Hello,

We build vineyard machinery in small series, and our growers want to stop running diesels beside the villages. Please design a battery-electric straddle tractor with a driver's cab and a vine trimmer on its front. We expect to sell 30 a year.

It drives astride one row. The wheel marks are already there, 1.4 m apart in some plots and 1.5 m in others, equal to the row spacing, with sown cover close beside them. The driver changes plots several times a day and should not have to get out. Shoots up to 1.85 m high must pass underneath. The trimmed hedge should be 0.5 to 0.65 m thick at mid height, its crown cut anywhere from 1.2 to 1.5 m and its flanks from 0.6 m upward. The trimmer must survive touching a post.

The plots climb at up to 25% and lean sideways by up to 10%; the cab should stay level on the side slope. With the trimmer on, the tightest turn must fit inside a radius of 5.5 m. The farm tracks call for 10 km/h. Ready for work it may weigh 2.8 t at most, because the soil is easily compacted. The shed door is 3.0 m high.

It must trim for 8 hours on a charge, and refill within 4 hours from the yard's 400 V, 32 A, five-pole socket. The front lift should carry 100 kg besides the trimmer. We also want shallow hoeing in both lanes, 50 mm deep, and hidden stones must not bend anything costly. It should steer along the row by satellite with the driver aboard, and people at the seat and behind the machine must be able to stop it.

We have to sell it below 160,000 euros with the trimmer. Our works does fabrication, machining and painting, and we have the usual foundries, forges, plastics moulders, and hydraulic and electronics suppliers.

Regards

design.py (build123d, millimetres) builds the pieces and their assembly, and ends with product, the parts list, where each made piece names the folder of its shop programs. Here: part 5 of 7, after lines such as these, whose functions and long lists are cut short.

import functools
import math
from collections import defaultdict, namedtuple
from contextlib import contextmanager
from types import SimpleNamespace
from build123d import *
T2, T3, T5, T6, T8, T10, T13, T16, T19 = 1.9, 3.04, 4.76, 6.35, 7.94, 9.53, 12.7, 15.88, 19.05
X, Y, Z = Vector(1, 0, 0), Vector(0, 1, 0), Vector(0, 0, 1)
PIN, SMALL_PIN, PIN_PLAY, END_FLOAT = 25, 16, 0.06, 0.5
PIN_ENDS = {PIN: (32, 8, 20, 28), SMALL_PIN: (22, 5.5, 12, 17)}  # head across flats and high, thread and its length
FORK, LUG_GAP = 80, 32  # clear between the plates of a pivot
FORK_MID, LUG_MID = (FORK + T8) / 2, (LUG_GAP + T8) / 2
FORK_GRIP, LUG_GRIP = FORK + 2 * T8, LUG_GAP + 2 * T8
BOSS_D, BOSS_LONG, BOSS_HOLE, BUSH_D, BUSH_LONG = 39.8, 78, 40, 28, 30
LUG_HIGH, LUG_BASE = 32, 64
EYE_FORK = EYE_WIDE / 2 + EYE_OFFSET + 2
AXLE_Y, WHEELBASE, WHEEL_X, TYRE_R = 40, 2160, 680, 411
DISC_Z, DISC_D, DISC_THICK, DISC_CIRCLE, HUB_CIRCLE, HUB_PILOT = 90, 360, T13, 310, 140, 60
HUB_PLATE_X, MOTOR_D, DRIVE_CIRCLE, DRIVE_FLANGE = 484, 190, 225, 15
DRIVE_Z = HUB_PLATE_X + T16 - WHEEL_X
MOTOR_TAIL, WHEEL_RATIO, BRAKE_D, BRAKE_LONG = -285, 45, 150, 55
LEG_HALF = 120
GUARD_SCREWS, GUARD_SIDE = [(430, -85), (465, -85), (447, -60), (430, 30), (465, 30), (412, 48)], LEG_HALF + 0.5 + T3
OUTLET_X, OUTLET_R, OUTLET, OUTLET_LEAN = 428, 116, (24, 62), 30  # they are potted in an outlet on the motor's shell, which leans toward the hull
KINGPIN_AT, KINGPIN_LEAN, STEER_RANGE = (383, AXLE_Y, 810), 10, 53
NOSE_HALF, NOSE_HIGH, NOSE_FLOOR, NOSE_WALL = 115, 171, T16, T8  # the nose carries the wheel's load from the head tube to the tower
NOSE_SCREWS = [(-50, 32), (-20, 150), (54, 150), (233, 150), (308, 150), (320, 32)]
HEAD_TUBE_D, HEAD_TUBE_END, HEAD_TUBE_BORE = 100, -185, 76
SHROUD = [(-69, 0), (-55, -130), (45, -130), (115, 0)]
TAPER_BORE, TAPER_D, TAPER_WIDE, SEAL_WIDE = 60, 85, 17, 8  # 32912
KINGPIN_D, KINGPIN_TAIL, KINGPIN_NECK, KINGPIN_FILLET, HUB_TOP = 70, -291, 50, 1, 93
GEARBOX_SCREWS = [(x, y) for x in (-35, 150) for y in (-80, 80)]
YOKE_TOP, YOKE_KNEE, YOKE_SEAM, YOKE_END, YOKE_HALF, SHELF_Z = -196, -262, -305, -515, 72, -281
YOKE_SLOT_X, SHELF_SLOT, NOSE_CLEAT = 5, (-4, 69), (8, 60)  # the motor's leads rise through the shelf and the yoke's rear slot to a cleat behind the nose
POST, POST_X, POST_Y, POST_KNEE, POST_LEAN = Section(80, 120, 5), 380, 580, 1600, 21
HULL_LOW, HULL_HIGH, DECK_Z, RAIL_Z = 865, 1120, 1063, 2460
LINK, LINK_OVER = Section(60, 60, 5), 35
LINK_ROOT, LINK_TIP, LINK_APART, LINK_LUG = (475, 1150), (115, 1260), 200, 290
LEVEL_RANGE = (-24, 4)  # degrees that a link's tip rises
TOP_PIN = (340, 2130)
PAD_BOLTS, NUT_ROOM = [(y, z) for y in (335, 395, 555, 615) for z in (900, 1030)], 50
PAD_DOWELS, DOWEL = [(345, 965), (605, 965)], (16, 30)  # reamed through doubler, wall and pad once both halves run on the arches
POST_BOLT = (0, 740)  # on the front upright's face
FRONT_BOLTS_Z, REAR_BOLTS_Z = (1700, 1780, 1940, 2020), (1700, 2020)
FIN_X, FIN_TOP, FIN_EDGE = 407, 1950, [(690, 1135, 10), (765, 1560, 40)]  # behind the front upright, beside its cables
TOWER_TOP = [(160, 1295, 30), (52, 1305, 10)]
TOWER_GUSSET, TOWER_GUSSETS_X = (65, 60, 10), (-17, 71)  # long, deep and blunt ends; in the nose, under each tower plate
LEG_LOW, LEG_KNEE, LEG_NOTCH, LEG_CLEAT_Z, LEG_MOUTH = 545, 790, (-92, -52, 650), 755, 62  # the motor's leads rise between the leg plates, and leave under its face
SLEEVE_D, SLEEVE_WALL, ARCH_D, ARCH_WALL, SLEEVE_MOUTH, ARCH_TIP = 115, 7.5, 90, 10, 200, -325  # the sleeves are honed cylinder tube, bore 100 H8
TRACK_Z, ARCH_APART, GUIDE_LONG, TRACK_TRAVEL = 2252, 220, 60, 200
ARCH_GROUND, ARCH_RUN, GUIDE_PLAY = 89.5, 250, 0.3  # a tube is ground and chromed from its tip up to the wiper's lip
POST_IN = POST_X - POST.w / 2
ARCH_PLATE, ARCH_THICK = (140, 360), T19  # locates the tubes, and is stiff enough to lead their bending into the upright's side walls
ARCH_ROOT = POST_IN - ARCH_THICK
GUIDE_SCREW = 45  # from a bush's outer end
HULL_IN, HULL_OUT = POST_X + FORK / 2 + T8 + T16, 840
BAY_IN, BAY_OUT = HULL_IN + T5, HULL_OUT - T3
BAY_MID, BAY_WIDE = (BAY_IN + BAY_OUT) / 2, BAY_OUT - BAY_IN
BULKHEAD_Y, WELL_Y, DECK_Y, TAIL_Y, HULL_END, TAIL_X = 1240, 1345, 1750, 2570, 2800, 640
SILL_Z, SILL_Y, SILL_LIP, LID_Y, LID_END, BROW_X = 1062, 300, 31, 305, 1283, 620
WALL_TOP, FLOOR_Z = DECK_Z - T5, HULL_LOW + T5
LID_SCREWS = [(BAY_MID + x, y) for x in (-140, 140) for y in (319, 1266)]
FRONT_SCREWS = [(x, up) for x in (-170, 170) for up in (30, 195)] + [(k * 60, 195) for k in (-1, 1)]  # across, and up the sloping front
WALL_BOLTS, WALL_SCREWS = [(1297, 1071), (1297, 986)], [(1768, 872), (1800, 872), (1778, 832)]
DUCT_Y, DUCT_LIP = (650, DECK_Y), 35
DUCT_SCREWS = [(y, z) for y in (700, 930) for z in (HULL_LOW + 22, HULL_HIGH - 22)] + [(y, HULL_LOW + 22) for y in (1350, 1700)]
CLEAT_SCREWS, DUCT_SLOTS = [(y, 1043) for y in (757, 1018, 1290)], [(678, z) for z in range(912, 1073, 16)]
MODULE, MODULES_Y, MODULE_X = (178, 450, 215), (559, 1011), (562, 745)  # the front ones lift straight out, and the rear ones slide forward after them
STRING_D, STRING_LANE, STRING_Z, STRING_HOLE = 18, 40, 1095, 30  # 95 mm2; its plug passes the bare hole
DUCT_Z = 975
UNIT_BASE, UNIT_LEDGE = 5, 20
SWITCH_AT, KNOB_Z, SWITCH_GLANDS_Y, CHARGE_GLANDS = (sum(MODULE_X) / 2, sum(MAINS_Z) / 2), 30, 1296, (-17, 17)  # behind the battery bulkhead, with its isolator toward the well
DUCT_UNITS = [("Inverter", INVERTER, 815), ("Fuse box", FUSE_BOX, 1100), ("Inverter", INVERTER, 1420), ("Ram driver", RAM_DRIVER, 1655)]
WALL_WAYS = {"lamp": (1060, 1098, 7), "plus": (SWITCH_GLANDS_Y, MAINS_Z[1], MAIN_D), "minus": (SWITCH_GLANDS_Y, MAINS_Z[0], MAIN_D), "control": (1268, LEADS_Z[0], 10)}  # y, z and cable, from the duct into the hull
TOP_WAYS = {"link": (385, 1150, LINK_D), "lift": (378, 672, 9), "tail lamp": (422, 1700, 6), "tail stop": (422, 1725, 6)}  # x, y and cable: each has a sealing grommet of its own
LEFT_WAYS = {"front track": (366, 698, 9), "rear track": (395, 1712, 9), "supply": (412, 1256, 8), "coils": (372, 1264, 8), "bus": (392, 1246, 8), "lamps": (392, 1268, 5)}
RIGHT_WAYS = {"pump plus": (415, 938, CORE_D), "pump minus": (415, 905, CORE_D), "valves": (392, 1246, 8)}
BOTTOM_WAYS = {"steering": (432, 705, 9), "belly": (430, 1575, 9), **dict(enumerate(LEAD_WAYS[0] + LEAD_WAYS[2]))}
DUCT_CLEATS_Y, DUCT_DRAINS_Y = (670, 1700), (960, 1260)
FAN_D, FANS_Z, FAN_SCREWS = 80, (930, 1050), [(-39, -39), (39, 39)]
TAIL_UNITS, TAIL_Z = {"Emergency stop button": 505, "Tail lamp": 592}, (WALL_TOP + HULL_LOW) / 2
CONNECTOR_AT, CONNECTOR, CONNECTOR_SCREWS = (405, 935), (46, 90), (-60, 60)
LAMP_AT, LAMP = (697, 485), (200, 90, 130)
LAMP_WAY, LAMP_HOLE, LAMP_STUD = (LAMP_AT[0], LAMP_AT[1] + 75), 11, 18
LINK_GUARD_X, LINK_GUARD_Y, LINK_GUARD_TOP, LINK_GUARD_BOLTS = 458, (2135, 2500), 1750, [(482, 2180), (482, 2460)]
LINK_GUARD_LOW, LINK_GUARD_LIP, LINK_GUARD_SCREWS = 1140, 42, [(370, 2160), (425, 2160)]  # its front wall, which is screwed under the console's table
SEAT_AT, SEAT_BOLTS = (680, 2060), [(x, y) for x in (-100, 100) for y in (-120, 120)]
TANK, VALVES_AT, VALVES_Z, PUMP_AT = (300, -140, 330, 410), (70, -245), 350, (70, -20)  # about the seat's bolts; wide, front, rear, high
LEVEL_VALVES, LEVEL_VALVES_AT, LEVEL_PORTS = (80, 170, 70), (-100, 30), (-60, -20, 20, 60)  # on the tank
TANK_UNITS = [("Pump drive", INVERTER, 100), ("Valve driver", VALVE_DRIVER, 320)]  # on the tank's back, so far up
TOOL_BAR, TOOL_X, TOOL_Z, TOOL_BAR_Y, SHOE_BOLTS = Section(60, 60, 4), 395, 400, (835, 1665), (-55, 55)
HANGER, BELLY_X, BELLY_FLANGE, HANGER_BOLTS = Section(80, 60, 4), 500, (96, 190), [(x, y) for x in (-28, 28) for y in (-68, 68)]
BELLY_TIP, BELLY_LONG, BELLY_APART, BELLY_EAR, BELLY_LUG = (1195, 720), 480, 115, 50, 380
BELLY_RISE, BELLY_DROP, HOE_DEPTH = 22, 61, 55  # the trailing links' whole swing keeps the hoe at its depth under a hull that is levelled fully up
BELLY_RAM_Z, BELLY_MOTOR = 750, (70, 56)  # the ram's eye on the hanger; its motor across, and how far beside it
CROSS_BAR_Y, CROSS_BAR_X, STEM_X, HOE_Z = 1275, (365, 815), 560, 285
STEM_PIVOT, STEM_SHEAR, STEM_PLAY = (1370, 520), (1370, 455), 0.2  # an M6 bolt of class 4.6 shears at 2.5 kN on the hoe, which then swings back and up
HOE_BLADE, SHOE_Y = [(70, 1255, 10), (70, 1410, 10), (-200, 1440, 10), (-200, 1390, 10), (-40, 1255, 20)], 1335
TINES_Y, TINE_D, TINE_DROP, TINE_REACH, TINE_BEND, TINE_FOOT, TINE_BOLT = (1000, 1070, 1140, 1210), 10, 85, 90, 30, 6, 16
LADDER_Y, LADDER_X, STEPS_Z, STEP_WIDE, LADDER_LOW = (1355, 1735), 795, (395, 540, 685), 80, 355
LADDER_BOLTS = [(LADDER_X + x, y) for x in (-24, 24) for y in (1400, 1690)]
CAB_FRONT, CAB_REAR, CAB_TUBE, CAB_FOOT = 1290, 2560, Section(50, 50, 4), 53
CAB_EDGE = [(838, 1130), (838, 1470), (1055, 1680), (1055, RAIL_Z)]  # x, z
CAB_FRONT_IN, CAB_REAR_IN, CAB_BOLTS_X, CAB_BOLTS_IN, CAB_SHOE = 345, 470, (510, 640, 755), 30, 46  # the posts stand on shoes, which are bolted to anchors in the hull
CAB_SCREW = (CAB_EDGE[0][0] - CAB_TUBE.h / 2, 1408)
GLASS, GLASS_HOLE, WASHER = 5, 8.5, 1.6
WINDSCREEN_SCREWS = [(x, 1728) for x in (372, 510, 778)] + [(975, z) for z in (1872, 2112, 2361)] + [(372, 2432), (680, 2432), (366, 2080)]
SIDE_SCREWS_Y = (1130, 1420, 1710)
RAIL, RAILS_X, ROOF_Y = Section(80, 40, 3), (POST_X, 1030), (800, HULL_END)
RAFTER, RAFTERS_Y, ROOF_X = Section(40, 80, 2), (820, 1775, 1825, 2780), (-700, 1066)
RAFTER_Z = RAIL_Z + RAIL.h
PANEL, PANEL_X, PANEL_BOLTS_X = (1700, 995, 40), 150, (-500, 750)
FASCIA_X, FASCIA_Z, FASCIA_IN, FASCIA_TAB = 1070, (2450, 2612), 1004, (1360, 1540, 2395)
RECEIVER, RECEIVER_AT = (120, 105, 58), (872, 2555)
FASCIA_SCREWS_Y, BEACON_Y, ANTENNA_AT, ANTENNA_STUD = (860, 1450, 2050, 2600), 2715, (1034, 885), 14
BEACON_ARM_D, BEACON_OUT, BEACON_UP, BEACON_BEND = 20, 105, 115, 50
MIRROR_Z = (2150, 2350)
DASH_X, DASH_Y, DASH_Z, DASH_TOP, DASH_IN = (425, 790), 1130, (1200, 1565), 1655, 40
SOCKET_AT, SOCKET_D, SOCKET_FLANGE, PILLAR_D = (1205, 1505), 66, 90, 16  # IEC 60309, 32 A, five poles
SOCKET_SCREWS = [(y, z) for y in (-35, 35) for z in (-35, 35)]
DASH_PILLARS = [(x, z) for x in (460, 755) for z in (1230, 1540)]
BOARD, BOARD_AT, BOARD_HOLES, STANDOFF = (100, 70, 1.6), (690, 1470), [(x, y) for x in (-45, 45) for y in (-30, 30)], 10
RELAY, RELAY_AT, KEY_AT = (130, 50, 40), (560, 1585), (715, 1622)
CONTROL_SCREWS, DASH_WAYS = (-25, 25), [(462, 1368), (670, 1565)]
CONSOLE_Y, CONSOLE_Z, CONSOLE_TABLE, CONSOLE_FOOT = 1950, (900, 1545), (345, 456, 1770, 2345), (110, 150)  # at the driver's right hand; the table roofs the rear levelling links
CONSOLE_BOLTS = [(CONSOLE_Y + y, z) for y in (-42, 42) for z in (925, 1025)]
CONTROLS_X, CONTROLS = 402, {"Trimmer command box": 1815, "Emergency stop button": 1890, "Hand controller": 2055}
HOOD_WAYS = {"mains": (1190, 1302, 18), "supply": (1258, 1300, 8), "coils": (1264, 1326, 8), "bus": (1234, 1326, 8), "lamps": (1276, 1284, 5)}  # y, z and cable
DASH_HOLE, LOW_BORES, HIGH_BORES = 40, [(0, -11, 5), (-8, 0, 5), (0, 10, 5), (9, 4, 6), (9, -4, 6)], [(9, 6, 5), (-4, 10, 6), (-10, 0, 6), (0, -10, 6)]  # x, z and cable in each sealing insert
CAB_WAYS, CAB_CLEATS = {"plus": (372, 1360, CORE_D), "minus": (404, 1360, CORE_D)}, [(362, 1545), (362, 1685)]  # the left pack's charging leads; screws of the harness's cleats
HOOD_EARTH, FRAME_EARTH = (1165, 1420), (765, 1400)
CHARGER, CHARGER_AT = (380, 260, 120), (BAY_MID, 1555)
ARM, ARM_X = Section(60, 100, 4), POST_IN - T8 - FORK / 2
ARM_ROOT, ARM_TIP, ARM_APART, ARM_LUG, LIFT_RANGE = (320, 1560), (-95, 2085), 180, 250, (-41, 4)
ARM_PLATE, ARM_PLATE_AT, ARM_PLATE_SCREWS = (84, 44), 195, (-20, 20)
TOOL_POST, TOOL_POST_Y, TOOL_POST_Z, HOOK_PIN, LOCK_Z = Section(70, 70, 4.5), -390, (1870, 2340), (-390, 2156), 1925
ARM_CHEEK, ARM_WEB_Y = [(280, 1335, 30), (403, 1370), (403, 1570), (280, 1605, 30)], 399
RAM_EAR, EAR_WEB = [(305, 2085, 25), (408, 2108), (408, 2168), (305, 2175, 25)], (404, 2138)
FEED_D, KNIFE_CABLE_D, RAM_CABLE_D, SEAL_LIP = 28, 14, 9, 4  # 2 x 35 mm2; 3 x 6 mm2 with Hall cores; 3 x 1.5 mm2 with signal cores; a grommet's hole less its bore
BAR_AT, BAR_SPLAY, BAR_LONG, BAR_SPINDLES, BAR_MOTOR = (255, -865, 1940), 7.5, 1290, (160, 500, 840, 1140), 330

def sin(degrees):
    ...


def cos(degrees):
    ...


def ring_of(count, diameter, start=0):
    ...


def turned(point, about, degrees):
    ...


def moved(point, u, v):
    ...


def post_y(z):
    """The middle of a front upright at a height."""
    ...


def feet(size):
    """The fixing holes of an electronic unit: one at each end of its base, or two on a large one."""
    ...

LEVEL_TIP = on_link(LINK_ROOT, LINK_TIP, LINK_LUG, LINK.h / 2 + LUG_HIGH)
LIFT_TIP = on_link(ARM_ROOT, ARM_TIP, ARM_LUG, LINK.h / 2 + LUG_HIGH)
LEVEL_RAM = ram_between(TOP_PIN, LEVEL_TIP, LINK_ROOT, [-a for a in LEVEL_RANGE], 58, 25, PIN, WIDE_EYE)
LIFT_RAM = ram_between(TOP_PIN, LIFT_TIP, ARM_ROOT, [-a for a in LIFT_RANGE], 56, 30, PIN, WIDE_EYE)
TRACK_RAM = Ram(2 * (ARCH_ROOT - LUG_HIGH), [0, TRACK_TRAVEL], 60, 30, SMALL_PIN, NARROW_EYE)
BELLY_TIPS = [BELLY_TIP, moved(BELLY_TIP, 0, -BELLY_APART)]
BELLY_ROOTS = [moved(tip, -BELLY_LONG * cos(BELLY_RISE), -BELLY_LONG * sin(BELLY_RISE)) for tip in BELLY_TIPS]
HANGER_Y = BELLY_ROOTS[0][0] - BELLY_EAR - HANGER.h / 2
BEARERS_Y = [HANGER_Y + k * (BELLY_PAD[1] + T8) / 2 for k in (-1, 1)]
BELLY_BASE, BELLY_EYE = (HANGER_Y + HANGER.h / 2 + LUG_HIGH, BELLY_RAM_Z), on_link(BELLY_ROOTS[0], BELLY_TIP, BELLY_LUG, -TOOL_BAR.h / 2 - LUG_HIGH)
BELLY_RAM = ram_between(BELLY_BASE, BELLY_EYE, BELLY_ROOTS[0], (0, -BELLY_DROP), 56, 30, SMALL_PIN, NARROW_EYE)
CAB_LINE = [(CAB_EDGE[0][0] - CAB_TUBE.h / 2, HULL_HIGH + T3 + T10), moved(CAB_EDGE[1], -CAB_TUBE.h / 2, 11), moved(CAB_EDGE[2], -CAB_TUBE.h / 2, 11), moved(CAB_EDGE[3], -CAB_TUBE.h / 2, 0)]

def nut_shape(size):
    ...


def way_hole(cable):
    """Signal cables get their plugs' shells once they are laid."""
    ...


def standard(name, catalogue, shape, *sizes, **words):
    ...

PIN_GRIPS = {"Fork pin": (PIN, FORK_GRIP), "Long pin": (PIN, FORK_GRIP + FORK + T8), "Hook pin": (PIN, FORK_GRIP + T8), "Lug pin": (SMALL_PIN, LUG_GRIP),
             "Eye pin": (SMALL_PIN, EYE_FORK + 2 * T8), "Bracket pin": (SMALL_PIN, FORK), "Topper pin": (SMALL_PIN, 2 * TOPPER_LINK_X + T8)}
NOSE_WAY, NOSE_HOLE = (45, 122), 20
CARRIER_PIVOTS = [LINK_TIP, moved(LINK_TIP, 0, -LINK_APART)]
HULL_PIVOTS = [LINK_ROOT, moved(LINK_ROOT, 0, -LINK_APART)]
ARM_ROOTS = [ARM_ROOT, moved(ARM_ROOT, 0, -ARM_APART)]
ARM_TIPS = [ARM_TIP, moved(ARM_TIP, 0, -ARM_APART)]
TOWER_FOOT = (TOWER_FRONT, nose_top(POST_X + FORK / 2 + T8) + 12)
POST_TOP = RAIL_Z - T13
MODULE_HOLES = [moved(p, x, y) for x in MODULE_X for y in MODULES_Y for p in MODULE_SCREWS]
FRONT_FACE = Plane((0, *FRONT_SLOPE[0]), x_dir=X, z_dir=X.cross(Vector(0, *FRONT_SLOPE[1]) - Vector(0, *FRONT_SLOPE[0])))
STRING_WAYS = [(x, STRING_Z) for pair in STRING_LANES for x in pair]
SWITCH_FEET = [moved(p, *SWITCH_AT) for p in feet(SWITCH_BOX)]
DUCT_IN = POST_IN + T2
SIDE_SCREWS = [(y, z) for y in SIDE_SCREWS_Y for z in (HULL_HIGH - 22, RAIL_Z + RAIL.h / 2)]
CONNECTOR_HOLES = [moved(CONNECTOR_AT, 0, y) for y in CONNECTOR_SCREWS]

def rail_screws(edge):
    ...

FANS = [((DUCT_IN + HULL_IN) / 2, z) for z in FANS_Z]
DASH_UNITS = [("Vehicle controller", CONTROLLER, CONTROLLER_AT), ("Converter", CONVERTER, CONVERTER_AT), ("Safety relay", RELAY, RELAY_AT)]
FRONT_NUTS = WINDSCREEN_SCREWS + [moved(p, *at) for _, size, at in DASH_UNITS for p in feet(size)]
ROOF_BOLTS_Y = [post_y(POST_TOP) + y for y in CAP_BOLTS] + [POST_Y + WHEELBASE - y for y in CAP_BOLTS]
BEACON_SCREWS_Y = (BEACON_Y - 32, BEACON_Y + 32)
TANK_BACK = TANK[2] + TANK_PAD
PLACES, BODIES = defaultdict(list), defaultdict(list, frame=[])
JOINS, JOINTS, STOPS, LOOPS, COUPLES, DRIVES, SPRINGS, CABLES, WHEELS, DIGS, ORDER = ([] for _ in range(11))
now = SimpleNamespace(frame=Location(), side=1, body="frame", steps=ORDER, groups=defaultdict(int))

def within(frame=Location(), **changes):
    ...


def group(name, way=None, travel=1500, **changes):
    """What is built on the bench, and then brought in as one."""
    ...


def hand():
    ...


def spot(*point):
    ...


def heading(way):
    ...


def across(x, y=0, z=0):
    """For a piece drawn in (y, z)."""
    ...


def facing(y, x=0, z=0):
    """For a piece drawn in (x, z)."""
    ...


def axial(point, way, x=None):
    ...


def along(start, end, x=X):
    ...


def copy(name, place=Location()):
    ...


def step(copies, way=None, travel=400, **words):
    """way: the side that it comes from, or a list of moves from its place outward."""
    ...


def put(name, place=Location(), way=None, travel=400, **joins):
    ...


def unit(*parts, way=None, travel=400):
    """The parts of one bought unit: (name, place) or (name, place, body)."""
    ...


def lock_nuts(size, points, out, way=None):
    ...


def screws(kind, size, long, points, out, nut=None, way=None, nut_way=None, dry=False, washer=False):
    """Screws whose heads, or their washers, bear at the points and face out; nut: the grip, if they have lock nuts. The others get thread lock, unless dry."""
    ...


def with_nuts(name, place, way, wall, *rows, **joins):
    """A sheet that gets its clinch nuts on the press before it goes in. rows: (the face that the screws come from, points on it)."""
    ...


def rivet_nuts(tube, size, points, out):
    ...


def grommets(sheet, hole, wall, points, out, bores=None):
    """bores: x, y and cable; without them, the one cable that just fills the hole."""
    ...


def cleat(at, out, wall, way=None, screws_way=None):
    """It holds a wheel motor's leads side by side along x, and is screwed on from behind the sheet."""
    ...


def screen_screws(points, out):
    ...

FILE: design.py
def pin(name, head, way, nut_way=None):
    """A pivot pin pushed in along way until its head bears, and its lock nut."""
    size, grip = PIN_GRIPS[name]
    new = put(name, axial(head, way), -way, grip + PIN_ENDS[size][3] + 3)
    lock_nuts(PIN_ENDS[size][2], [Vector(head) + way * (grip + END_FLOAT)], way, nut_way)
    return new


def bushed_boss(name, centre, way, seats):
    boss = put(name, axial(centre, way), way, 90, weld=seats)
    return lambda: [put("Pivot bush", axial(Vector(centre) + out * (BOSS_LONG / 2 - 1), out), out, BUSH_LONG + 10, press=boss) for out in (way, -way)]


def axis_of(way, kind="hinge"):
    """A hinge's sense is mirrored with its side."""
    return [v * (now.side if kind == "hinge" else 1) for v in heading(way)]


def joint(name, kind, on, at, axis, span=None, **words):
    JOINTS.append({"name": name, "type": kind, "on": on, "moves": name, "at": spot(at), "axis": axis_of(axis, kind), **({"range": list(span)} if span else {}), **words})
    return name


def loop(first, second, at, axis, **words):
    LOOPS.append({"between": [first, second], "at": spot(at), "axis": axis_of(axis), **words})


def ram(name, parts, size, base, tip, on, to, way, drive=None, x=X, ends=(0, 1)):
    """A ram that swings on its base pin and pushes the body "to"; ends: those of its travel at which its piston is the stop."""
    place = along(base, tip, x)
    case = joint(name + " mount", "hinge", on, base, x)
    joint(name, "slide", case, base, (Vector(tip) - Vector(base)).normalized(), size.travel)
    loop(name, to, tip, x)
    copies = unit(*[(part, place, name if k == 1 else case) for k, part in enumerate(parts)], way=way)
    STOPS.extend({"joint": name, "at": end, "between": copies[1::-1]} for end in (size.travel[k] for k in ends))
    if drive:
        DRIVES.append({"joint": name, "by": copies[:2], **drive})
    return copies


def lug_pair(name, foot, base, up, seat):
    """Two lugs that stand on a face; base runs along their feet."""
    normal = Vector(base).cross(up)
    return [put(name, axial(Vector(foot) + normal * k * LUG_MID, normal, base), up, 60, weld=seat) for k in (-1, 1)]


def eye_strap(seat, eye, toward, away):
    """The second cheek of an offset eye: a web on the plate that lies toward one side, and a lug that reaches back to the pin."""
    foot = Vector(eye) + away * LUG_HIGH
    web = put("Eye web", axial(foot + away * T13 / 2 + toward * (FORK - EYE_FORK - T8) / 2, away, toward.cross(away)), -toward, 80, weld=seat)
    put("Trimmer lug", axial(foot - toward * LUG_MID, toward, -away.cross(toward)), -toward, 60, weld=web)


# ================================================================ Corners
KINGPIN = Location(Plane(KINGPIN_AT, x_dir=(cos(KINGPIN_LEAN), 0, sin(KINGPIN_LEAN)), z_dir=(-sin(KINGPIN_LEAN), 0, cos(KINGPIN_LEAN))))
HUB = across(WHEEL_X, AXLE_Y, TYRE_R)
HUB_PLATE_AT = across(HUB_PLATE_X + T16 / 2, AXLE_Y, TYRE_R)
WHEEL_TORQUE = {"rated": 910, "peak": 1800, "speed": 465, "brake": True}


def drive_and_wheel(corner, front):
    """The drive goes through the hub plate from outside, the guard comes from inside, the wheel last."""
    with within(HUB):
        wheel = joint(f"{corner} wheel", "hinge", now.body, (0, 0, 0), Z)
        rotor = joint(f"{corner} motor", "hinge", now.body, (0, 0, 0), Z)
        here = Location()
        housing, hub, sun, stator, *_ = unit(("Reducer housing", here), ("Reducer hub", here, wheel), ("Sun pinion", here, rotor), ("Wheel motor stator", Rot(0, 0, -OUTLET_LEAN if front else OUTLET_LEAN)),
                                             ("Wheel motor rotor", here, rotor), ("Wheel brake", here), ("Wheel encoder", here), ("Hub bearing", Pos(0, 0, -66)), ("Hub bearing", Pos(0, 0, 20)), ("Hub seal", here), way=Z)
        COUPLES.append({"follows": rotor, "drive": wheel, "ratio": WHEEL_RATIO, "between": [sun, hub], "unit": True})
        DRIVES.append({"joint": wheel, "by": [stator, BODIES[rotor][-1]], **WHEEL_TORQUE})
        screws("Bolt", 12, 30, [(*p, DRIVE_Z + DRIVE_FLANGE) for p in ring_of(6, DRIVE_CIRCLE, 30)], Z)
    with within(Pos(0, AXLE_Y, TYRE_R)):
        put("Drive guard", way=-X)
        for k in (-1, 1):
            screws("Button screw", 6, 12, [(x, k * GUARD_SIDE, z) for x, z in GUARD_SCREWS], Y * k)
    with within(HUB, body=wheel):
        with group("wheel", Z, 500):
            WHEELS.append([wheel, unit(("Tyre", here), ("Rim", here))[0]])
            put("Wheel disc", Pos(0, 0, DISC_Z + DISC_THICK / 2), Z)
            screws("Bolt", 16, 30, [(*p, DISC_Z + DISC_THICK) for p in ring_of(4, DISC_CIRCLE, 45)], Z, washer=True)
        screws("Cap screw", 12, 35, [(*p, DISC_Z + DISC_THICK) for p in ring_of(8, HUB_CIRCLE)], Z, washer=True)


def tower_face(name, foot, thick, plates):
    up = Vector(0, TOWER_TOP[1][0] - foot[0], TOWER_TOP[1][1] - foot[1]).normalized()
    out = X.cross(up)
    put(name, axial(Vector(POST_X, *foot) + out * thick / 2, out), out, weld=plates)


def nose(corner):
    with within(KINGPIN):
        with group("steering head"):  # its bearing seats are bored while it is open from above, before the shell is welded on
            floor = put("Nose floor", Pos(0, 0, NOSE_FLOOR / 2))
            tube = put("Head tube", way=-Z, weld=floor)
            gussets = [put("Head tube gusset", facing(k * (HEAD_TUBE_D + T8) / 2), Y * k, weld=[floor, tube]) for k in (-1, 1)]
            top, foot = (Vector(x + T5 / 2, 0, z) for x, z in SHROUD[:2])
            put("Head tube shroud", axial((top + foot) / 2, Y.cross(top - foot), Y), -X, weld=gussets)
        shell = put("Nose shell", way=Z, weld=floor)
        back = put("Nose back", facing(NOSE_HALF - NOSE_WALL / 2), Y, weld=[floor, shell])
        for x in TOWER_GUSSETS_X:
            put("Tower gusset", across(x, NOSE_HALF - NOSE_WALL, NOSE_HIGH - NOSE_WALL), -Y, weld=[shell, back])
        put("Nose frame", facing(NOSE_WALL / 2 - NOSE_HALF), -Y, weld=[floor, shell])
    plates = [put(name, across(POST_X + k * FORK_MID), Z, weld=shell) for name, k in (("Inner tower plate", -1), ("Outer tower plate", 1))]
    tower_face("Tower face", TOWER_FOOT, T6, [*plates, shell])
    with within(KINGPIN):
        steer = joint(f"{corner} steering", "hinge", now.body, (0, 0, 0), Z, (-STEER_RANGE, STEER_RANGE))
        for place, way in ((Pos(0, 0, HEAD_TUBE_END + SEAL_WIDE), -Z), (axial((0, 0, NOSE_FLOOR), -Z), [Z * 25, X * 15, -Y * 250])):
            JOINS.append([unit(("Kingpin bearing cup", place), ("Kingpin bearing cone", place, steer), way=way)[0], tube, "press"])
        put("Kingpin seal", way=-Z, press=tube)
        grommets(back, NOSE_HOLE, NOSE_WALL, [(NOSE_WAY[0], NOSE_HALF, NOSE_WAY[1])], Y, [(0, 0, RAM_CABLE_D)])
        cleat((NOSE_CLEAT[0], NOSE_HALF, NOSE_CLEAT[1]), Y, NOSE_WALL)
        drive = unit(("Steering gearbox", Location()), ("Steering sector", Location(), steer), ("Steering encoder", Location()), way=[X * 16, -Y * 300])
        DRIVES.append({"joint": steer, "by": drive[:2], "rated": 750, "peak": 1250, "speed": 20, "brake": True})
        screws("Bolt", 10, 30, [(*p, 0) for p in GEARBOX_SCREWS], -Z)
    with group("knuckle", Plane(KINGPIN).z_dir * -1, 500, body=steer):
        with within(KINGPIN):
            yoke = put("Knuckle yoke")
            shelf = put("Knuckle shelf", Pos(0, 0, SHELF_Z), -Z, weld=yoke)
            kingpin = put("Kingpin", way=Z, weld=[yoke, shelf])
            skirts = [put("Knuckle skirt", facing(k * (LEG_HALF - T8 / 2)), -Z, weld=yoke) for k in (-1, 1)]
        put("Hub plate", HUB_PLATE_AT, X, weld=[yoke, shelf, *skirts])
        with within(KINGPIN):
            for k in (-1, 1):
                put("Kingpin key", Rot(0, 0, 90 - 90 * k), X * k, 20, press=kingpin)
    with within(KINGPIN, body=steer):
        put("Kingpin washer", Pos(0, 0, HUB_TOP), [Z * 39, X * 52, -Z * 12, -Y * 250])
        step([copy(standard("Lock nut M24", "ISO7040 M24", nut_shape, 24), Pos(0, 0, HUB_TOP + 5))], [Z * 34, X * 40, -Z * 29, -Y * 250])
    with within(KINGPIN):
        put("Nose cover", facing(-NOSE_HALF - T2 / 2), -Y)
        screws("Button screw", 6, 10, [(x, -NOSE_HALF - T2, z) for x, z in NOSE_SCREWS], -Y)
    with within(body=steer):
        drive_and_wheel(corner, True)


def rear_leg(corner):
    first = put("Leg web", facing(AXLE_Y - LEG_HALF + T8 / 2))
    plates = [put("Leg plate", across(POST_X + k * FORK_MID), Y, weld=first) for k in (-1, 1)]
    second = put("Leg web", facing(AXLE_Y + LEG_HALF - T8 / 2), Y, weld=plates)
    put("Hub plate", HUB_PLATE_AT * Rot(0, 180, 0), X, weld=[first, second])
    tower_face("Leg face", (AXLE_Y - LEG_HALF + T8, LEG_KNEE), T5, plates)
    cleat((POST_X, AXLE_Y - LEG_HALF + T8, LEG_CLEAT_Z), Y, T8, [Y * 100, Z * 60, Y * 300])
    drive_and_wheel(corner, False)


def link(name, tube, boss, x, root, tip, way, lug=None, lug_run=0, plated=False):
    """A box-section link with a bushed boss in each end."""
    with group("link", way, 900, body=name):
        place = along((x, *root), (x, *tip))
        first = put(tube, place)
        bushes = [bushed_boss(boss, (x, *end), X, first) for end in (root, tip)]
        if lug:
            with within(place):
                up = Y if tip[0] < root[0] else -Y
                lug_pair(lug, up * LINK.h / 2 + Z * lug_run, Z, up, first)
        for press_in in bushes:
            press_in()
        if plated:
            with within(place * Pos(ARM.w / 2, 0)):
                rivet_nuts(first, 6, [(0, y, ARM_PLATE_AT) for y in ARM_PLATE_SCREWS], X)
                put("Arm plate", across(T2 / 2, 0, ARM_PLATE_AT), X, 20)
                screws("Button screw", 6, 12, [(T2, y, ARM_PLATE_AT) for y in ARM_PLATE_SCREWS], X)


ARCHES = [turned((y, TRACK_Z + k * ARCH_APART / 2), (y, TRACK_Z), -lean) for y, lean in ((post_y(TRACK_Z), POST_LEAN), (POST_Y + WHEELBASE, 0)) for k in (-1, 1)]


def upright(front):
    """A post with its cheeks, pad and cap, and its half of the arch."""
    middle = post_y if front else lambda z: POST_Y
    foot = top = put("Front post foot" if front else "Rear post", Pos(POST_X, POST_Y))
    if front:
        top = put("Front post head", along((POST_X, POST_Y, POST_KNEE), (POST_X, post_y(POST_TOP), POST_TOP)), Z, weld=foot)
        put("Post fin", across(FIN_X), Y, weld=[foot, top])
    cheeks = [put("Post cheek", across(POST_X + k * FORK_MID), X * k, weld=foot) for k in (-1, 1)]
    if front:
        put("Arm cheek", across(ARM_X - FORK_MID), -X, weld=put("Arm web", facing(ARM_WEB_Y, ARM_X, ARM_ROOT[1] - ARM_APART / 2), -X, weld=cheeks[0]))
    put("Post pad", across(HULL_IN - T16 / 2), X, weld=cheeks[1])
    put("Post cap", axial((POST_X, middle(POST_TOP), POST_TOP + T13 / 2), Z if front else -Z), Z, weld=top)
    for z in FRONT_BOLTS_Z if front else REAR_BOLTS_Z:
        put("Upright crush tube", axial((POST_X, middle(z), z), X), X, 90, weld=top)
    doubler = put("Arch plate" if now.side > 0 else "Sleeve plate", across(POST_IN - ARCH_THICK / 2, middle(TRACK_Z), TRACK_Z) * Rot(0, 0, -POST_LEAN * front), -X, weld=top)
    for y, z in ARCHES[:2] if front else [moved(p, -WHEELBASE, 0) for p in ARCHES[2:]]:
        put("Arch tube" if now.side > 0 else "Arch sleeve", axial((POST_IN, y, z), -X), -X, weld=doubler)
    lug_pair("Link lug", (ARCH_ROOT, middle(TRACK_Z), TRACK_Z), Z, -X, doubler)
    if front:
        with within(along((POST_X, POST_Y, POST_KNEE), (POST_X, post_y(POST_TOP), POST_TOP))):
            rivet_nuts(top, 8, [(POST_BOLT[0], -POST.h / 2, POST_BOLT[1])], -Y)
            screws("Bolt", 8, 12, [(POST_BOLT[0], -POST.h / 2, POST_BOLT[1])], -Y)


def corner_module(front):
    corner, hull, inner = f"{'front' if front else 'rear'} {hand()}", now.body, POST_IN - T8
    bracket = "Front bracket" if front else "Rear bracket"
    upper = joint(f"{corner} upper link", "hinge", hull, (POST_X, *HULL_PIVOTS[0]), -X, LEVEL_RANGE)
    lower = joint(f"{corner} lower link", "hinge", hull, (POST_X, *HULL_PIVOTS[1]), -X)
    carrier = joint(f"{corner} carrier", "hinge", upper, (POST_X, *CARRIER_PIVOTS[0]), -X)
    loop(lower, carrier, (POST_X, *CARRIER_PIVOTS[1]), X)
    with group("corner", -X, 1200):
        upright(front)
        with group("carrier", -Y, 900, body=carrier):
            (nose if front else rear_leg)(corner)
            for k in (1, 0):
                link((upper, lower)[k], "Levelling link", "Link boss", POST_X, HULL_PIVOTS[k], CARRIER_PIVOTS[k], Y, None if k else "Link lug", LINK_LUG)
                pin("Fork pin", *(((inner, *CARRIER_PIVOTS[k]), X) if front else ((inner + FORK_GRIP, *CARRIER_PIVOTS[k]), -X)))
        for pivot in HULL_PIVOTS:
            pin("Fork pin", (inner, *pivot), X)
        put(bracket, across(POST_X + FORK_MID), X, 100)
        with group("bracket", -X, 100) if front else within():
            first = put(bracket, across(POST_X - FORK_MID), -X, 100)
            if front:
                put("Ram ear", across(ARM_X - FORK_MID), -X, weld=put("Ram ear web", facing(EAR_WEB[0], ARM_X, EAR_WEB[1]), -X, weld=first))
        screws("Bolt", 12, 120, [(inner, post_y(z), z) for z in FRONT_BOLTS_Z] if front else [(inner, POST_Y, z) for z in REAR_BOLTS_Z], -X, FORK_GRIP)
        ram(f"{corner} levelling", ("Levelling ram case", "Levelling ram rod"), LEVEL_RAM, (POST_X, *TOP_PIN), (POST_X, *LEVEL_TIP), hull, upper, [Vector(0, 8, 55), -Y * 600],
            {"rated": 19600, "peak": 19600, "speed": 15, "brake": True})  # push at 10 MPa
        with within(body=upper):
            pin("Lug pin", (POST_X - LUG_GRIP / 2, *LEVEL_TIP), X)
        if not front:
            pin("Fork pin", (inner, *TOP_PIN), X)
    screws("Bolt", 12, 30, [(BAY_IN + T10, *p) for p in PAD_BOLTS], X, way=[X * 40, Y * 40, Z * 400] if front else None, washer=True)


# ================================================================ Sides
LIFT_FORCE = {"rated": 6800, "peak": 8000, "speed": 20, "brake": True}
CHARGER_SEAT = axial((*CHARGER_AT, FLOOR_Z), Z, Y)


def sealed_ways(sheet, ways, wall, at, out):
    for *p, d in ways.values():
        grommets(sheet, way_hole(d), wall, [at(*p)], out, [(0, 0, d)])


def hull():
    bay, top = Pos(BAY_MID, 0), Pos(0, 0, HULL_HIGH)
    lip = lambda edge: (axial((DUCT_IN, 0, 0), -X), [(y, -z) for y, z in rail_screws(edge)])
    inner = with_nuts("Hull inner wall", across(HULL_IN + T5 / 2), None, T5, *[(axial((HULL_IN, y, DUCT_Z), -X), feet(size)) for _, size, y in DUCT_UNITS])
    for shift in (0, WHEELBASE):
        put("Wall doubler", across(BAY_IN + T10 / 2, shift), X, weld=inner)
    floor = with_nuts("Hull floor", Pos(BAY_MID, 0, HULL_LOW + T5 / 2), X, T5, (CHARGER_SEAT, feet(CHARGER)), weld=inner)
    pad = put("Belly pad", Pos(BELLY_X, HANGER_Y, HULL_LOW - T16 / 2), -Z, weld=floor)
    front = with_nuts("Hull front", bay, X, T3, (bay * Location(FRONT_FACE), FRONT_SCREWS), weld=[inner, floor])
    sill = with_nuts("Lid sill", bay, X, T3, (top, LID_SCREWS[::2]), weld=[inner, front])
    walls = [with_nuts("Left battery bulkhead", Location(), X, T3, (top, LID_SCREWS[1::2]), weld=[inner, floor]), put("Well bulkhead", facing(DECK_Y + T3 / 2, BAY_MID), X, weld=[inner, floor])]
    outer = put("Hull outer wall", across(HULL_OUT - T3 / 2), X, weld=[floor, front, sill, *walls])
    for y in BEARERS_Y:
        put("Belly bearer", facing(y), -Z, weld=[floor, pad, inner])
    put("Hull brow", Pos((BAY_OUT + BROW_X) / 2, 0), Z, weld=outer)
    tail = put("Hull tail", Pos(0, 0, TAIL_Z), Y, weld=[inner, outer])
    deck = put("Rear deck", Pos(0, 0, DECK_Z - T5 / 2), Z, weld=[inner, outer, tail, walls[1]])
    if now.side > 0:
        put("Cab anchor", Pos(0, CAB_FRONT + CAB_BOLTS_IN, HULL_HIGH - T3 - T16 / 2), Y, 200, weld=[walls[0], outer])
        put("Cab anchor", Pos(0, CAB_REAR - CAB_BOLTS_IN, WALL_TOP - T16 / 2), -Z, weld=[deck, outer])
    rails = [with_nuts("Left duct top", Location(), -X, T3, lip(HULL_HIGH), (top, CONNECTOR_HOLES * (now.side > 0)), weld=inner),
             with_nuts("Left duct bottom", Location(), -X, T3, lip(HULL_LOW), weld=inner)]
    with_nuts("Duct end", facing(DUCT_Y[1] + T3 / 2), Y, T3, *[(axial((x, DUCT_Y[1] + T3, z), Y), [(u, -v) for u, v in FAN_SCREWS]) for x, z in FANS], weld=[inner, *rails])
    sealed_ways(inner, WALL_WAYS, T5, lambda y, z: (HULL_IN, y, z), -X)
    sealed_ways(rails[0], {**TOP_WAYS, **(LEFT_WAYS if now.side > 0 else RIGHT_WAYS)}, T3, lambda x, y: (x, y, HULL_HIGH), Z)
    sealed_ways(rails[1], BOTTOM_WAYS, T3, lambda x, y: (x, y, HULL_LOW), -Z)
    for y in DUCT_CLEATS_Y:
        cleat((TOOL_X, y, HULL_LOW), -Z, T3, screws_way=[Z * 60, -X * 150])
    grommets(walls[0], STRING_HOLE, T3, [(x, BULKHEAD_Y, z) for x, z in STRING_WAYS], -Y, [(0, 0, STRING_D)])
    with within(bay * Location(FRONT_FACE)):
        screws("Button screw", 6, 10, [(*p, 0) for p in FRONT_SCREWS], Z)
    screws("Bolt", 8, 20, [(BAY_OUT, *p) for p in WALL_BOLTS], -X, T3, way=[-X * 25, Y * 120, Z * 400])
    screws("Button screw", 6, 12, [(HULL_OUT, *p) for p in WALL_SCREWS], X, T3)
    for x, z in FANS:
        put("Duct fan", facing(DUCT_Y[1] + T3, x, z) * Rot(180, 0, 90 * (now.side > 0)), Y)
        screws("Button screw", 6, 12, [(x + u, DUCT_Y[1] + T3 + UNIT_BASE, z + v) for u, v in FAN_SCREWS], Y)
    for name, x in TAIL_UNITS.items():
        put(name, axial((x, HULL_END, TAIL_Z), Y), Y)
        screws("Button screw", 6, 12, [(x + step, HULL_END - T3, TAIL_Z) for step in CONTROL_SCREWS], -Y, dry=True)
    put("Switch box", axial((SWITCH_AT[0], BULKHEAD_Y + T3, SWITCH_AT[1]), Y, -X), [Y * 150, Z * 400])
    screws("Button screw", 6, 16, [(x, BULKHEAD_Y, z) for x, z in SWITCH_FEET], -Y, T3 + UNIT_BASE, nut_way=[Y * 160, Z * 400])


def belly_tool():
    """A hanger under the hull, two trailing links, and the tool that their ram lowers into the soil."""
    hull, inner, flange = now.body, BELLY_X - FORK_GRIP / 2, HULL_LOW - 2 * T16
    upper = joint(f"{hand()} upper belly link", "hinge", hull, (BELLY_X, *BELLY_ROOTS[0]), -X, (0, BELLY_DROP))
    lower = joint(f"{hand()} lower belly link", "hinge", hull, (BELLY_X, *BELLY_ROOTS[1]), -X)
    tool = joint(f"{hand()} belly tool", "hinge", upper, (BELLY_X, *BELLY_TIPS[0]), -X)
    loop(lower, tool, (BELLY_X, *BELLY_TIPS[1]), X)
    with group("hanger", -Z, 300):
        hanger = put("Belly hanger", Pos(BELLY_X, HANGER_Y), -Z, weld=put("Hanger flange", Pos(BELLY_X, HANGER_Y, flange + T16 / 2)))
        for k in (-1, 1):
            put("Belly ear", across(BELLY_X + k * FORK_MID, *BELLY_ROOTS[0]), X * k, weld=hanger)
        lug_pair("Arm lug", (BELLY_X, HANGER_Y + HANGER.h / 2, BELLY_RAM_Z), Z, Y, hanger)
    screws("Bolt", 12, 30, [(*moved(p, BELLY_X, HANGER_Y), flange) for p in HANGER_BOLTS], -Z)
    ram(f"{hand()} belly lift", ("Belly ram case", "Belly ram rod"), BELLY_RAM, (BELLY_X, *BELLY_BASE), (BELLY_X, *BELLY_EYE), hull, upper, Y, LIFT_FORCE)
    pin("Lug pin", (BELLY_X + LUG_GRIP / 2, *BELLY_BASE), -X)
    for body, root, tip in zip((upper, lower), BELLY_ROOTS, BELLY_TIPS):
        link(body, "Belly link", "Arm boss", BELLY_X, root, tip, [Vector(0, 120, -60), -Z * 300], "Arm lug" if body == upper else None, BELLY_LUG)
        pin("Fork pin", (inner, *root), X)
    with within(body=upper):
        pin("Lug pin", (BELLY_X - LUG_GRIP / 2, *BELLY_EYE), X)
    with within(body=tool):
        with group("belly tool", -Z, 400):
            bar = put("Belly bar", axial((TOOL_X, 0, TOOL_Z), Y))
            cross = put("Belly cross bar", axial((0, CROSS_BAR_Y, TOOL_Z + TOOL_BAR.h), X), Z, weld=bar)
            post = put("Belly post", Pos(BELLY_X, CROSS_BAR_Y), Z, weld=cross)
            for k in (-1, 1):
                put("Belly ear", across(BELLY_X + k * FORK_MID, *BELLY_TIPS[1]) * Rot(0, 0, 180), X * k, weld=post)
            cheek = T13 / 2 + STEM_PLAY + T8
            for k in (-1, 1):
                put("Stem cheek", across(STEM_X + k * (cheek - T8 / 2)), Y, weld=cross)
            with group("hoe", Y, 300):
                stem = put("Hoe stem", across(STEM_X))
                DIGS.extend([stem, put("Hoe shoe", axial((STEM_X, SHOE_Y, HOE_Z - T8 / 2), Z, Y), -Z, weld=stem)])
            screws("Bolt", 16, 55, [(STEM_X + cheek, *STEM_PIVOT)], X, 2 * cheek)  # its nut is only nipped up
            screws("Shear bolt", 6, 40, [(STEM_X + cheek, *STEM_SHEAR)], X, 2 * cheek)
            DIGS.append(put("Left hoe blade", Pos(STEM_X, 0, HOE_Z - T8 - T5), -Z))
            DIGS.extend(screws("Bolt", 10, 25, [(STEM_X + x, SHOE_Y, HOE_Z - T8 - T5) for x in SHOE_BOLTS], -Z, T5 + T8) + BODIES[tool][-len(SHOE_BOLTS):])
            DIGS.extend(put("Weeding tine", Pos(TOOL_X, y, TOOL_Z - TOOL_BAR.h / 2), -Z) for y in TINES_Y)
            screws("Bolt", 8, 80, [(TOOL_X + TINE_BOLT, y, TOOL_Z + TOOL_BAR.h / 2) for y in TINES_Y], Z, TOOL_BAR.h + TINE_FOOT)
        for tip in BELLY_TIPS:
            pin("Fork pin", (inner, *tip), X)


def mount_unit(name, size, place, wall=T3, way=Z):
    with within(place):
        put(name, way=way, travel=150)
        screws("Button screw", 6, 12 if wall == T3 else 16, [(*p, UNIT_BASE) for p in feet(size)], Z)


def console():
    with group("console", -X, 300):
        post = put("Console post", Pos(HULL_IN - T6 - CAB_TUBE.w / 2, CONSOLE_Y), -X, weld=put("Console foot", across(HULL_IN - T6 / 2)))
        put("Console table", Pos(0, 0, CONSOLE_Z[1] + T5 / 2), Z, weld=post)
        for name, y in CONTROLS.items():
            put(name, Pos(CONTROLS_X, y, CONSOLE_Z[1] + T5), Z)
            screws("Button screw", 6, 16, [(CONTROLS_X + x, y, CONSOLE_Z[1]) for x in CONTROL_SCREWS], -Z, dry=True)
    screws("Bolt", 8, 25, [(HULL_IN - T6, *p) for p in CONSOLE_BOLTS], -X, T6 + T5)
    screws("Button screw", 6, 16, [(*p, CONSOLE_Z[1] + T5) for p in LINK_GUARD_SCREWS], Z, T5 + T3)

def side():
    hull()
    if now.side > 0:
        with group("ladder", -Z, 300):
            head = put("Ladder head", Pos(0, 0, HULL_LOW - T8 / 2))
            stiles = [put("Ladder stile", facing(y, LADDER_X), -Z, weld=head) for y in LADDER_Y]
            for z in STEPS_Z:
                put("Ladder step", Pos(LADDER_X, sum(LADDER_Y) / 2, z), X, weld=stiles)
        screws("Bolt", 10, 30, [(*p, FLOOR_Z) for p in LADDER_BOLTS], Z, T5 + T8)
        put("Link guard", way=Z)
        screws("Bolt", 8, 20, [(*p, DECK_Z + T3) for p in LINK_GUARD_BOLTS], Z, T3 + T5)
        put("Trimmer connector", Pos(*CONNECTOR_AT, HULL_HIGH), Z)
        screws("Button screw", 6, 12, [(*p, HULL_HIGH + UNIT_BASE) for p in CONNECTOR_HOLES], Z)
        console()
        unit(("Seat suspension", Pos(*SEAT_AT, DECK_Z)), ("Seat", Pos(*SEAT_AT, DECK_Z)), way=Z)
    else:
        with within(Pos(*SEAT_AT, DECK_Z)):
            unit(("Oil tank", Location()), ("Pump motor", Pos(*PUMP_AT, TANK[3])), ("Valve stand", Pos(*VALVES_AT)), ("Valve bank", Pos(*VALVES_AT, VALVES_Z)),
                 ("Levelling valves", Pos(*LEVEL_VALVES_AT, TANK[3])), way=Z)
        for name, size, z in TANK_UNITS:
            mount_unit(name, size, axial((SEAT_AT[0], SEAT_AT[1] + TANK_BACK, DECK_Z + z), Y, -X))
        mount_unit("Charger", CHARGER, CHARGER_SEAT, T5)
    screws("Bolt", 8, 16, [(*moved(p, *SEAT_AT), WALL_TOP) for p in SEAT_BOLTS], -Z)
    belly_tool()
    for name, size, y in DUCT_UNITS:
        mount_unit(name, size, axial((HULL_IN, y, DUCT_Z), -X), T5, [Z * 6, -Y * 31, Z * 150])
    with group("duct cover", -X, 400):
        put("Duct cover", across(POST_IN + T2 / 2))
        screws("Button screw", 6, 12, [(POST_IN, *p) for p in CLEAT_SCREWS], -X, T2)  # for the harness's cleats
    screws("Button screw", 6, 10, [(POST_IN, *p) for p in DUCT_SCREWS + [p for p in SIDE_SCREWS[::2] if now.side < 0]], -X)
    corner_module(True)
    with within(Pos(0, WHEELBASE)):
        corner_module(False)


def batteries():
    """With both halves running on the arches, the corners' bolts are tightened and their dowels driven; then the bay is filled and closed."""
    pads = [f"Post pad-{k + 2 * (now.side < 0)}" for k in (1, 2)]
    for pad, shift in zip(pads, (0, WHEELBASE)):
        for y, z in PAD_DOWELS:
            put("Pad dowel", across(BAY_IN + T10 - DOWEL[1], y + shift, z), X, 40, press=pad)
    for y in MODULES_Y[::-1]:
        for x in MODULE_X:
            put("Battery module", Pos(x, y, FLOOR_Z), [Y * (MODULES_Y[0] - y), Z * 400] if y > MODULES_Y[0] else Z)
    screws("Button screw", 6, 16, [(*p, HULL_LOW) for p in MODULE_HOLES], -Z)
    with group("lid", [Z * 4, X * 20, Z * 25, X * 450]):
        grommets(put("Battery lid", Pos(0, 0, HULL_HIGH + T3 / 2)), LAMP_HOLE, T3, [(*LAMP_WAY, HULL_HIGH + T3)], Z)
        lamp = Pos(*LAMP_AT, HULL_HIGH + T3)
        housing, *lenses = unit(("Lamp housing", lamp), ("Headlamp lens", lamp * Pos(-32, 0)), ("Indicator lens", lamp * Pos(68, 0)), way=Z)
        JOINS.extend([lens, housing, "glue"] for lens in lenses)
        lock_nuts(10, [(*LAMP_AT, HULL_HIGH)], -Z)
    screws("Button screw", 6, 10, [(*p, HULL_HIGH + T3) for p in LID_SCREWS], Z)


TRACK_EYES = [(Vector(ARCH_ROOT - LUG_HIGH, y, TRACK_Z), way) for y, way in ((post_y(TRACK_Z), Y), (POST_Y + WHEELBASE, -Y))]


def track_pins():
    for eye, way in TRACK_EYES:
        pin("Lug pin", eye - way * LUG_GRIP / 2, way, [way * 300])  # its nut comes in from clear of the sleeves


def track_rams():
    for eye, _ in TRACK_EYES:  # they lie along the slide, so their pins never turn
        pair = unit(("Track ram case", axial(eye, -X)), ("Track ram rod", axial(eye, -X), "track"), way=-X, travel=700)
    STOPS.extend({"joint": "track", "at": end, "between": pair[::-1]} for end in TRACK_RAM.travel)
    DRIVES.append({"joint": "track", "by": pair, "rated": 5000, "peak": 6000, "speed": 15, "brake": True})  # two such rams push in step, and one is listed


def arch_guides():
    """Wipers and bushes go on the tubes before the right side comes; the call that is returned fixes them in the sleeves."""
    wipers = []
    for y, z in ARCHES:
        with within(body="track"):
            wipers.append(put("Arch wiper", axial((SLEEVE_MOUTH, y, z), X), -X, 600))
            put("Guide bush", axial((SLEEVE_MOUTH, y, z), -X, -Y), -X, 600)
        put("Guide bush", axial((ARCH_TIP, y, z), X), -X, 100)
        screws("Set screw", 5, 12, [(ARCH_TIP + GUIDE_SCREW, y - ARCH_GROUND / 2 - 4, z)], -Y)

    def fix():
        JOINS.extend([wiper, f"Arch sleeve-{k + 1}", "press"] for k, wiper in enumerate(wipers))
        with within(body="track"):
            screws("Button screw", 5, 10, [(SLEEVE_MOUTH - GUIDE_SCREW, y + SLEEVE_D / 2, z) for y, z in ARCHES], Y)
    return fix


# ================================================================ Cab
def cab():
    level, face, post = RAIL_Z + RAIL.h / 2, FASCIA_X + T2, (CAB_EDGE[3][0], CAB_FRONT + T3 + CAB_TUBE.w / 2)
    with group("cab", Z, 1500):
        rails = [put(name, axial((x, 0, RAIL_Z + RAIL.h / 2), Y), Z) for name, x in (("Inner roof rail", RAILS_X[0]), ("Outer roof rail", RAILS_X[1]))]
        for y in RAFTERS_Y:
            put("Rafter", axial((0, y, RAFTER_Z + RAFTER.h / 2), X), Z, weld=rails)
        frames = with_nuts("Cab front", Location(), -Z, T3, (facing(CAB_FRONT), FRONT_NUTS), weld=rails), put("Cab back", way=-Z, weld=rails)
        for frame, y, way, level_z, foot in zip(frames, (CAB_FRONT, CAB_REAR), (1, -1), (HULL_HIGH, DECK_Z), ("Cab foot", "Rear cab foot")):
            last = rails[1]
            line = [(x, y + way * (T3 + CAB_TUBE.w / 2), z) for x, z in CAB_LINE]
            for tube, k in (("Cab post", 2), ("Cab brace", 1), (foot, 0)):
                last = put(tube, along(line[k], line[k + 1], Y), Y * way, weld=[frame, last])
            put("Cab shoe", Pos(0, y + way * CAB_BOLTS_IN, level_z + T3 + T10 / 2), Y * way, weld=[frame, last])
        for rail, x in zip(rails, RAILS_X):
            for y, way in zip(ROOF_Y, (-Y, Y)):
                put("Rail plug", axial((x, y, RAIL_Z + RAIL.h / 2), way), way, 30, press=rail)
        rivet_nuts(rails[0], 6, [(POST_IN, y, level) for y in SIDE_SCREWS_Y], -X)
        rivet_nuts(rails[1], 6, [(FASCIA_X, y, level) for y in FASCIA_SCREWS_Y + BEACON_SCREWS_Y], X)
        rivet_nuts("Cab post-1", 6, [(*post, z) for z in MIRROR_Z], X)
        dash()
    screws("Cap screw", 12, 16, [(POST_X, y, RAIL_Z + RAIL.wall) for y in ROOF_BOLTS_Y], Z, way=[Z * 200])
    for y, z, way in ((CAB_FRONT, HULL_HIGH, 1), (CAB_REAR, DECK_Z, -1)):
        screws("Bolt", 12, 30, [(x, y + way * CAB_BOLTS_IN, z + T3 + T10) for x in CAB_BOLTS_X], Z, way=[Z * 40, Y * 80 * way, X * 700])
    screws("Button screw", 6, 10, [(CAB_SCREW[0], CAB_FRONT, CAB_SCREW[1])], -Y)
    put("Windscreen", facing(CAB_FRONT - GLASS / 2), -Y, 100)
    screen_screws([(x, CAB_FRONT - GLASS, z) for x, z in WINDSCREEN_SCREWS], -Y)
    put("Side screen", across(POST_IN - GLASS / 2), -X, 200)
    screen_screws([(POST_IN - GLASS, *p) for p in SIDE_SCREWS], -X)
    for y in (sum(RAFTERS_Y[:2]) / 2, sum(RAFTERS_Y[2:]) / 2):
        put("Solar panel", Pos(PANEL_X, y, RAFTER_Z + RAFTER.h), Z)
    for x, out in zip(PANEL_BOLTS_X, (-X, X)):
        screws("Cap screw", 8, 12, [(x, y, RAFTER_Z + RAFTER.h - RAFTER.wall) for y in RAFTERS_Y], -Z, way=[-Z * 135, out * 600])
    with group("fascia", X, 300):
        put("Canopy fascia")
        put("Antenna", Pos(*ANTENNA_AT, FASCIA_Z[1] + T2), Z)
        lock_nuts(8, [(*ANTENNA_AT, FASCIA_Z[1])], -Z)
        put("Satellite receiver", across(face, *RECEIVER_AT), X)
        screws("Button screw", 6, 12, [(FASCIA_X, *moved(RECEIVER_AT, y, 0)) for y in CONTROL_SCREWS], -X, dry=True)
    screws("Button screw", 6, 12, [(face, y, level) for y in FASCIA_SCREWS_Y], X)
    with group("beacon", X, 300):
        arm = put("Beacon arm", Pos(face + T5, BEACON_Y, level), X, weld=put("Beacon foot", across(face + T5 / 2, BEACON_Y, level)))
        top = Pos(face + T5 + BEACON_OUT, BEACON_Y, level + BEACON_UP)
        JOINS.append([unit(("Beacon base", top), ("Beacon lens", top), way=Z)[0], arm, "clamp"])
    screws("Button screw", 6, 16, [(face + T5, y, level) for y in BEACON_SCREWS_Y], X)
    put("Mirror", Pos(*post), X)
    screws("Button screw", 6, 16, [(post[0] + 6, post[1], z) for z in MIRROR_Z], X)


def earth_stud(at, out):
    """The sheet is masked from the paint here, and a serrated washer bites into it."""
    put("Earth washer", axial(at, out), out, 10)
    screws("Button screw", 6, 16, [at + out * 0.7], out, T3 + 0.7)


def dash():
    inside, sheet = CAB_FRONT + T3, "Cab front-1"
    for (x, z), bores in zip(DASH_WAYS, (LOW_BORES, HIGH_BORES)):
        grommets(sheet, DASH_HOLE, T3, [(x, inside, z)], Y, [(u, -v, d) for u, v, d in bores])
    sealed_ways(sheet, CAB_WAYS, T3, lambda x, z: (x, inside, z), Y)
    screws("Button screw", 6, 12, [(x, CAB_FRONT, z) for x, z in CAB_CLEATS], -Y, T3)
    for x, z in (moved(p, *BOARD_AT) for p in BOARD_HOLES):
        put("Board standoff", facing(inside, x, z), Y, 30, press=sheet)
    with within(facing(inside - STANDOFF, *BOARD_AT)):
        put("Stop board", way=Z)
        screws("Button screw", 3, 6, [(*p, BOARD[2]) for p in BOARD_HOLES], Z)
    for name, size, at in DASH_UNITS:
        mount_unit(name, size, facing(CAB_FRONT, *at))
    put("Key switch", axial((KEY_AT[0], inside, KEY_AT[1]), Y, -X), Y)
    screws("Button screw", 6, 12, [(KEY_AT[0] + x, CAB_FRONT, KEY_AT[1]) for x in CONTROL_SCREWS], -Y, dry=True)
    put("Hood gasket", facing(CAB_FRONT), -Y, glue=sheet)
    for x, z in DASH_PILLARS:
        put("Dash pillar", facing(CAB_FRONT, x, z), -Y)
    screws("Button screw", 6, 12, [(x, inside, z) for x, z in DASH_PILLARS], Y, way=[Y * 100, -X * 500])
    earth_stud(Vector(FRAME_EARTH[0], inside, FRAME_EARTH[1]), Y)
    with group("hood", -Y, 400):
        sealed_ways(put("Dash hood"), HOOD_WAYS, T3, lambda y, z: (DASH_X[0], y, z), -X)
        put("Charging inlet", across(DASH_X[1], *SOCKET_AT), X)
        screws("Button screw", 6, 16, [(DASH_X[1] + 4, *moved(p, *SOCKET_AT)) for p in SOCKET_SCREWS], X, 4 + T3, nut_way=[-X * 60, Y * 300])
        earth_stud(Vector(DASH_X[1], *HOOD_EARTH), X)
    screws("Button screw", 6, 12, [(x, DASH_Y, z) for x, z in DASH_PILLARS], -Y)


# ================================================================ Front lift
def lift():
    hull, inner = now.body, ARM_X - FORK / 2 - T8
    upper = joint(f"{hand()} upper arm", "hinge", hull, (ARM_X, *ARM_ROOTS[0]), -X, LIFT_RANGE)
    lower = joint(f"{hand()} lower arm", "hinge", hull, (ARM_X, *ARM_ROOTS[1]), -X)
    carrier = joint(f"{hand()} hook", "hinge", upper, (ARM_X, *ARM_TIPS[0]), -X)
    loop(lower, carrier, (ARM_X, *ARM_TIPS[1]), X)
    up_arm = (Vector(0, *ARM_TIP) - Vector(0, *ARM_ROOT)).normalized()
    link(lower, "Lower lift arm", "Arm boss", ARM_X, ARM_ROOTS[1], ARM_TIPS[1], -Y, plated=True)
    link(upper, "Upper lift arm", "Arm boss", ARM_X, ARM_ROOTS[0], ARM_TIPS[0], up_arm, "Arm lug", ARM_LUG)
    for root in ARM_ROOTS:
        pin("Long pin", (inner, *root), X)
    with within(body=carrier):
        with group("hook", -Y, 500):
            first = put("Hook plate", across(ARM_X - FORK_MID))
            ties = [put("Hook heel", facing(TOOL_POST_Y + TOOL_POST.h / 2 + T19 / 2, ARM_X, LOCK_Z), X, weld=first), put("Hook web", facing(-215, ARM_X, 2085), X, weld=first)]
            put("Hook rib", Pos(ARM_X + FORK / 2 + T8, 0, ARM_TIPS[1][1]), X, weld=put("Hook plate", across(ARM_X + FORK_MID), X, weld=ties))
        for tip in ARM_TIPS:
            pin("Fork pin", (inner, *tip), X)
    ram(f"{hand()} lift", ("Lift ram case", "Lift ram rod"), LIFT_RAM, (ARM_X, *TOP_PIN), (ARM_X, *LIFT_TIP), hull, upper, [up_arm * 200, Z * 600], LIFT_FORCE)
    pin("Long pin", (inner, *TOP_PIN), X)
    with within(body=upper):
        pin("Lug pin", (ARM_X - LUG_GRIP / 2, *LIFT_TIP), X)


# ================================================================ Trimmer
BAR = Location(Plane(BAR_AT, x_dir=(sin(BAR_SPLAY), 0, -cos(BAR_SPLAY)), z_dir=(cos(BAR_SPLAY), 0, sin(BAR_SPLAY))))
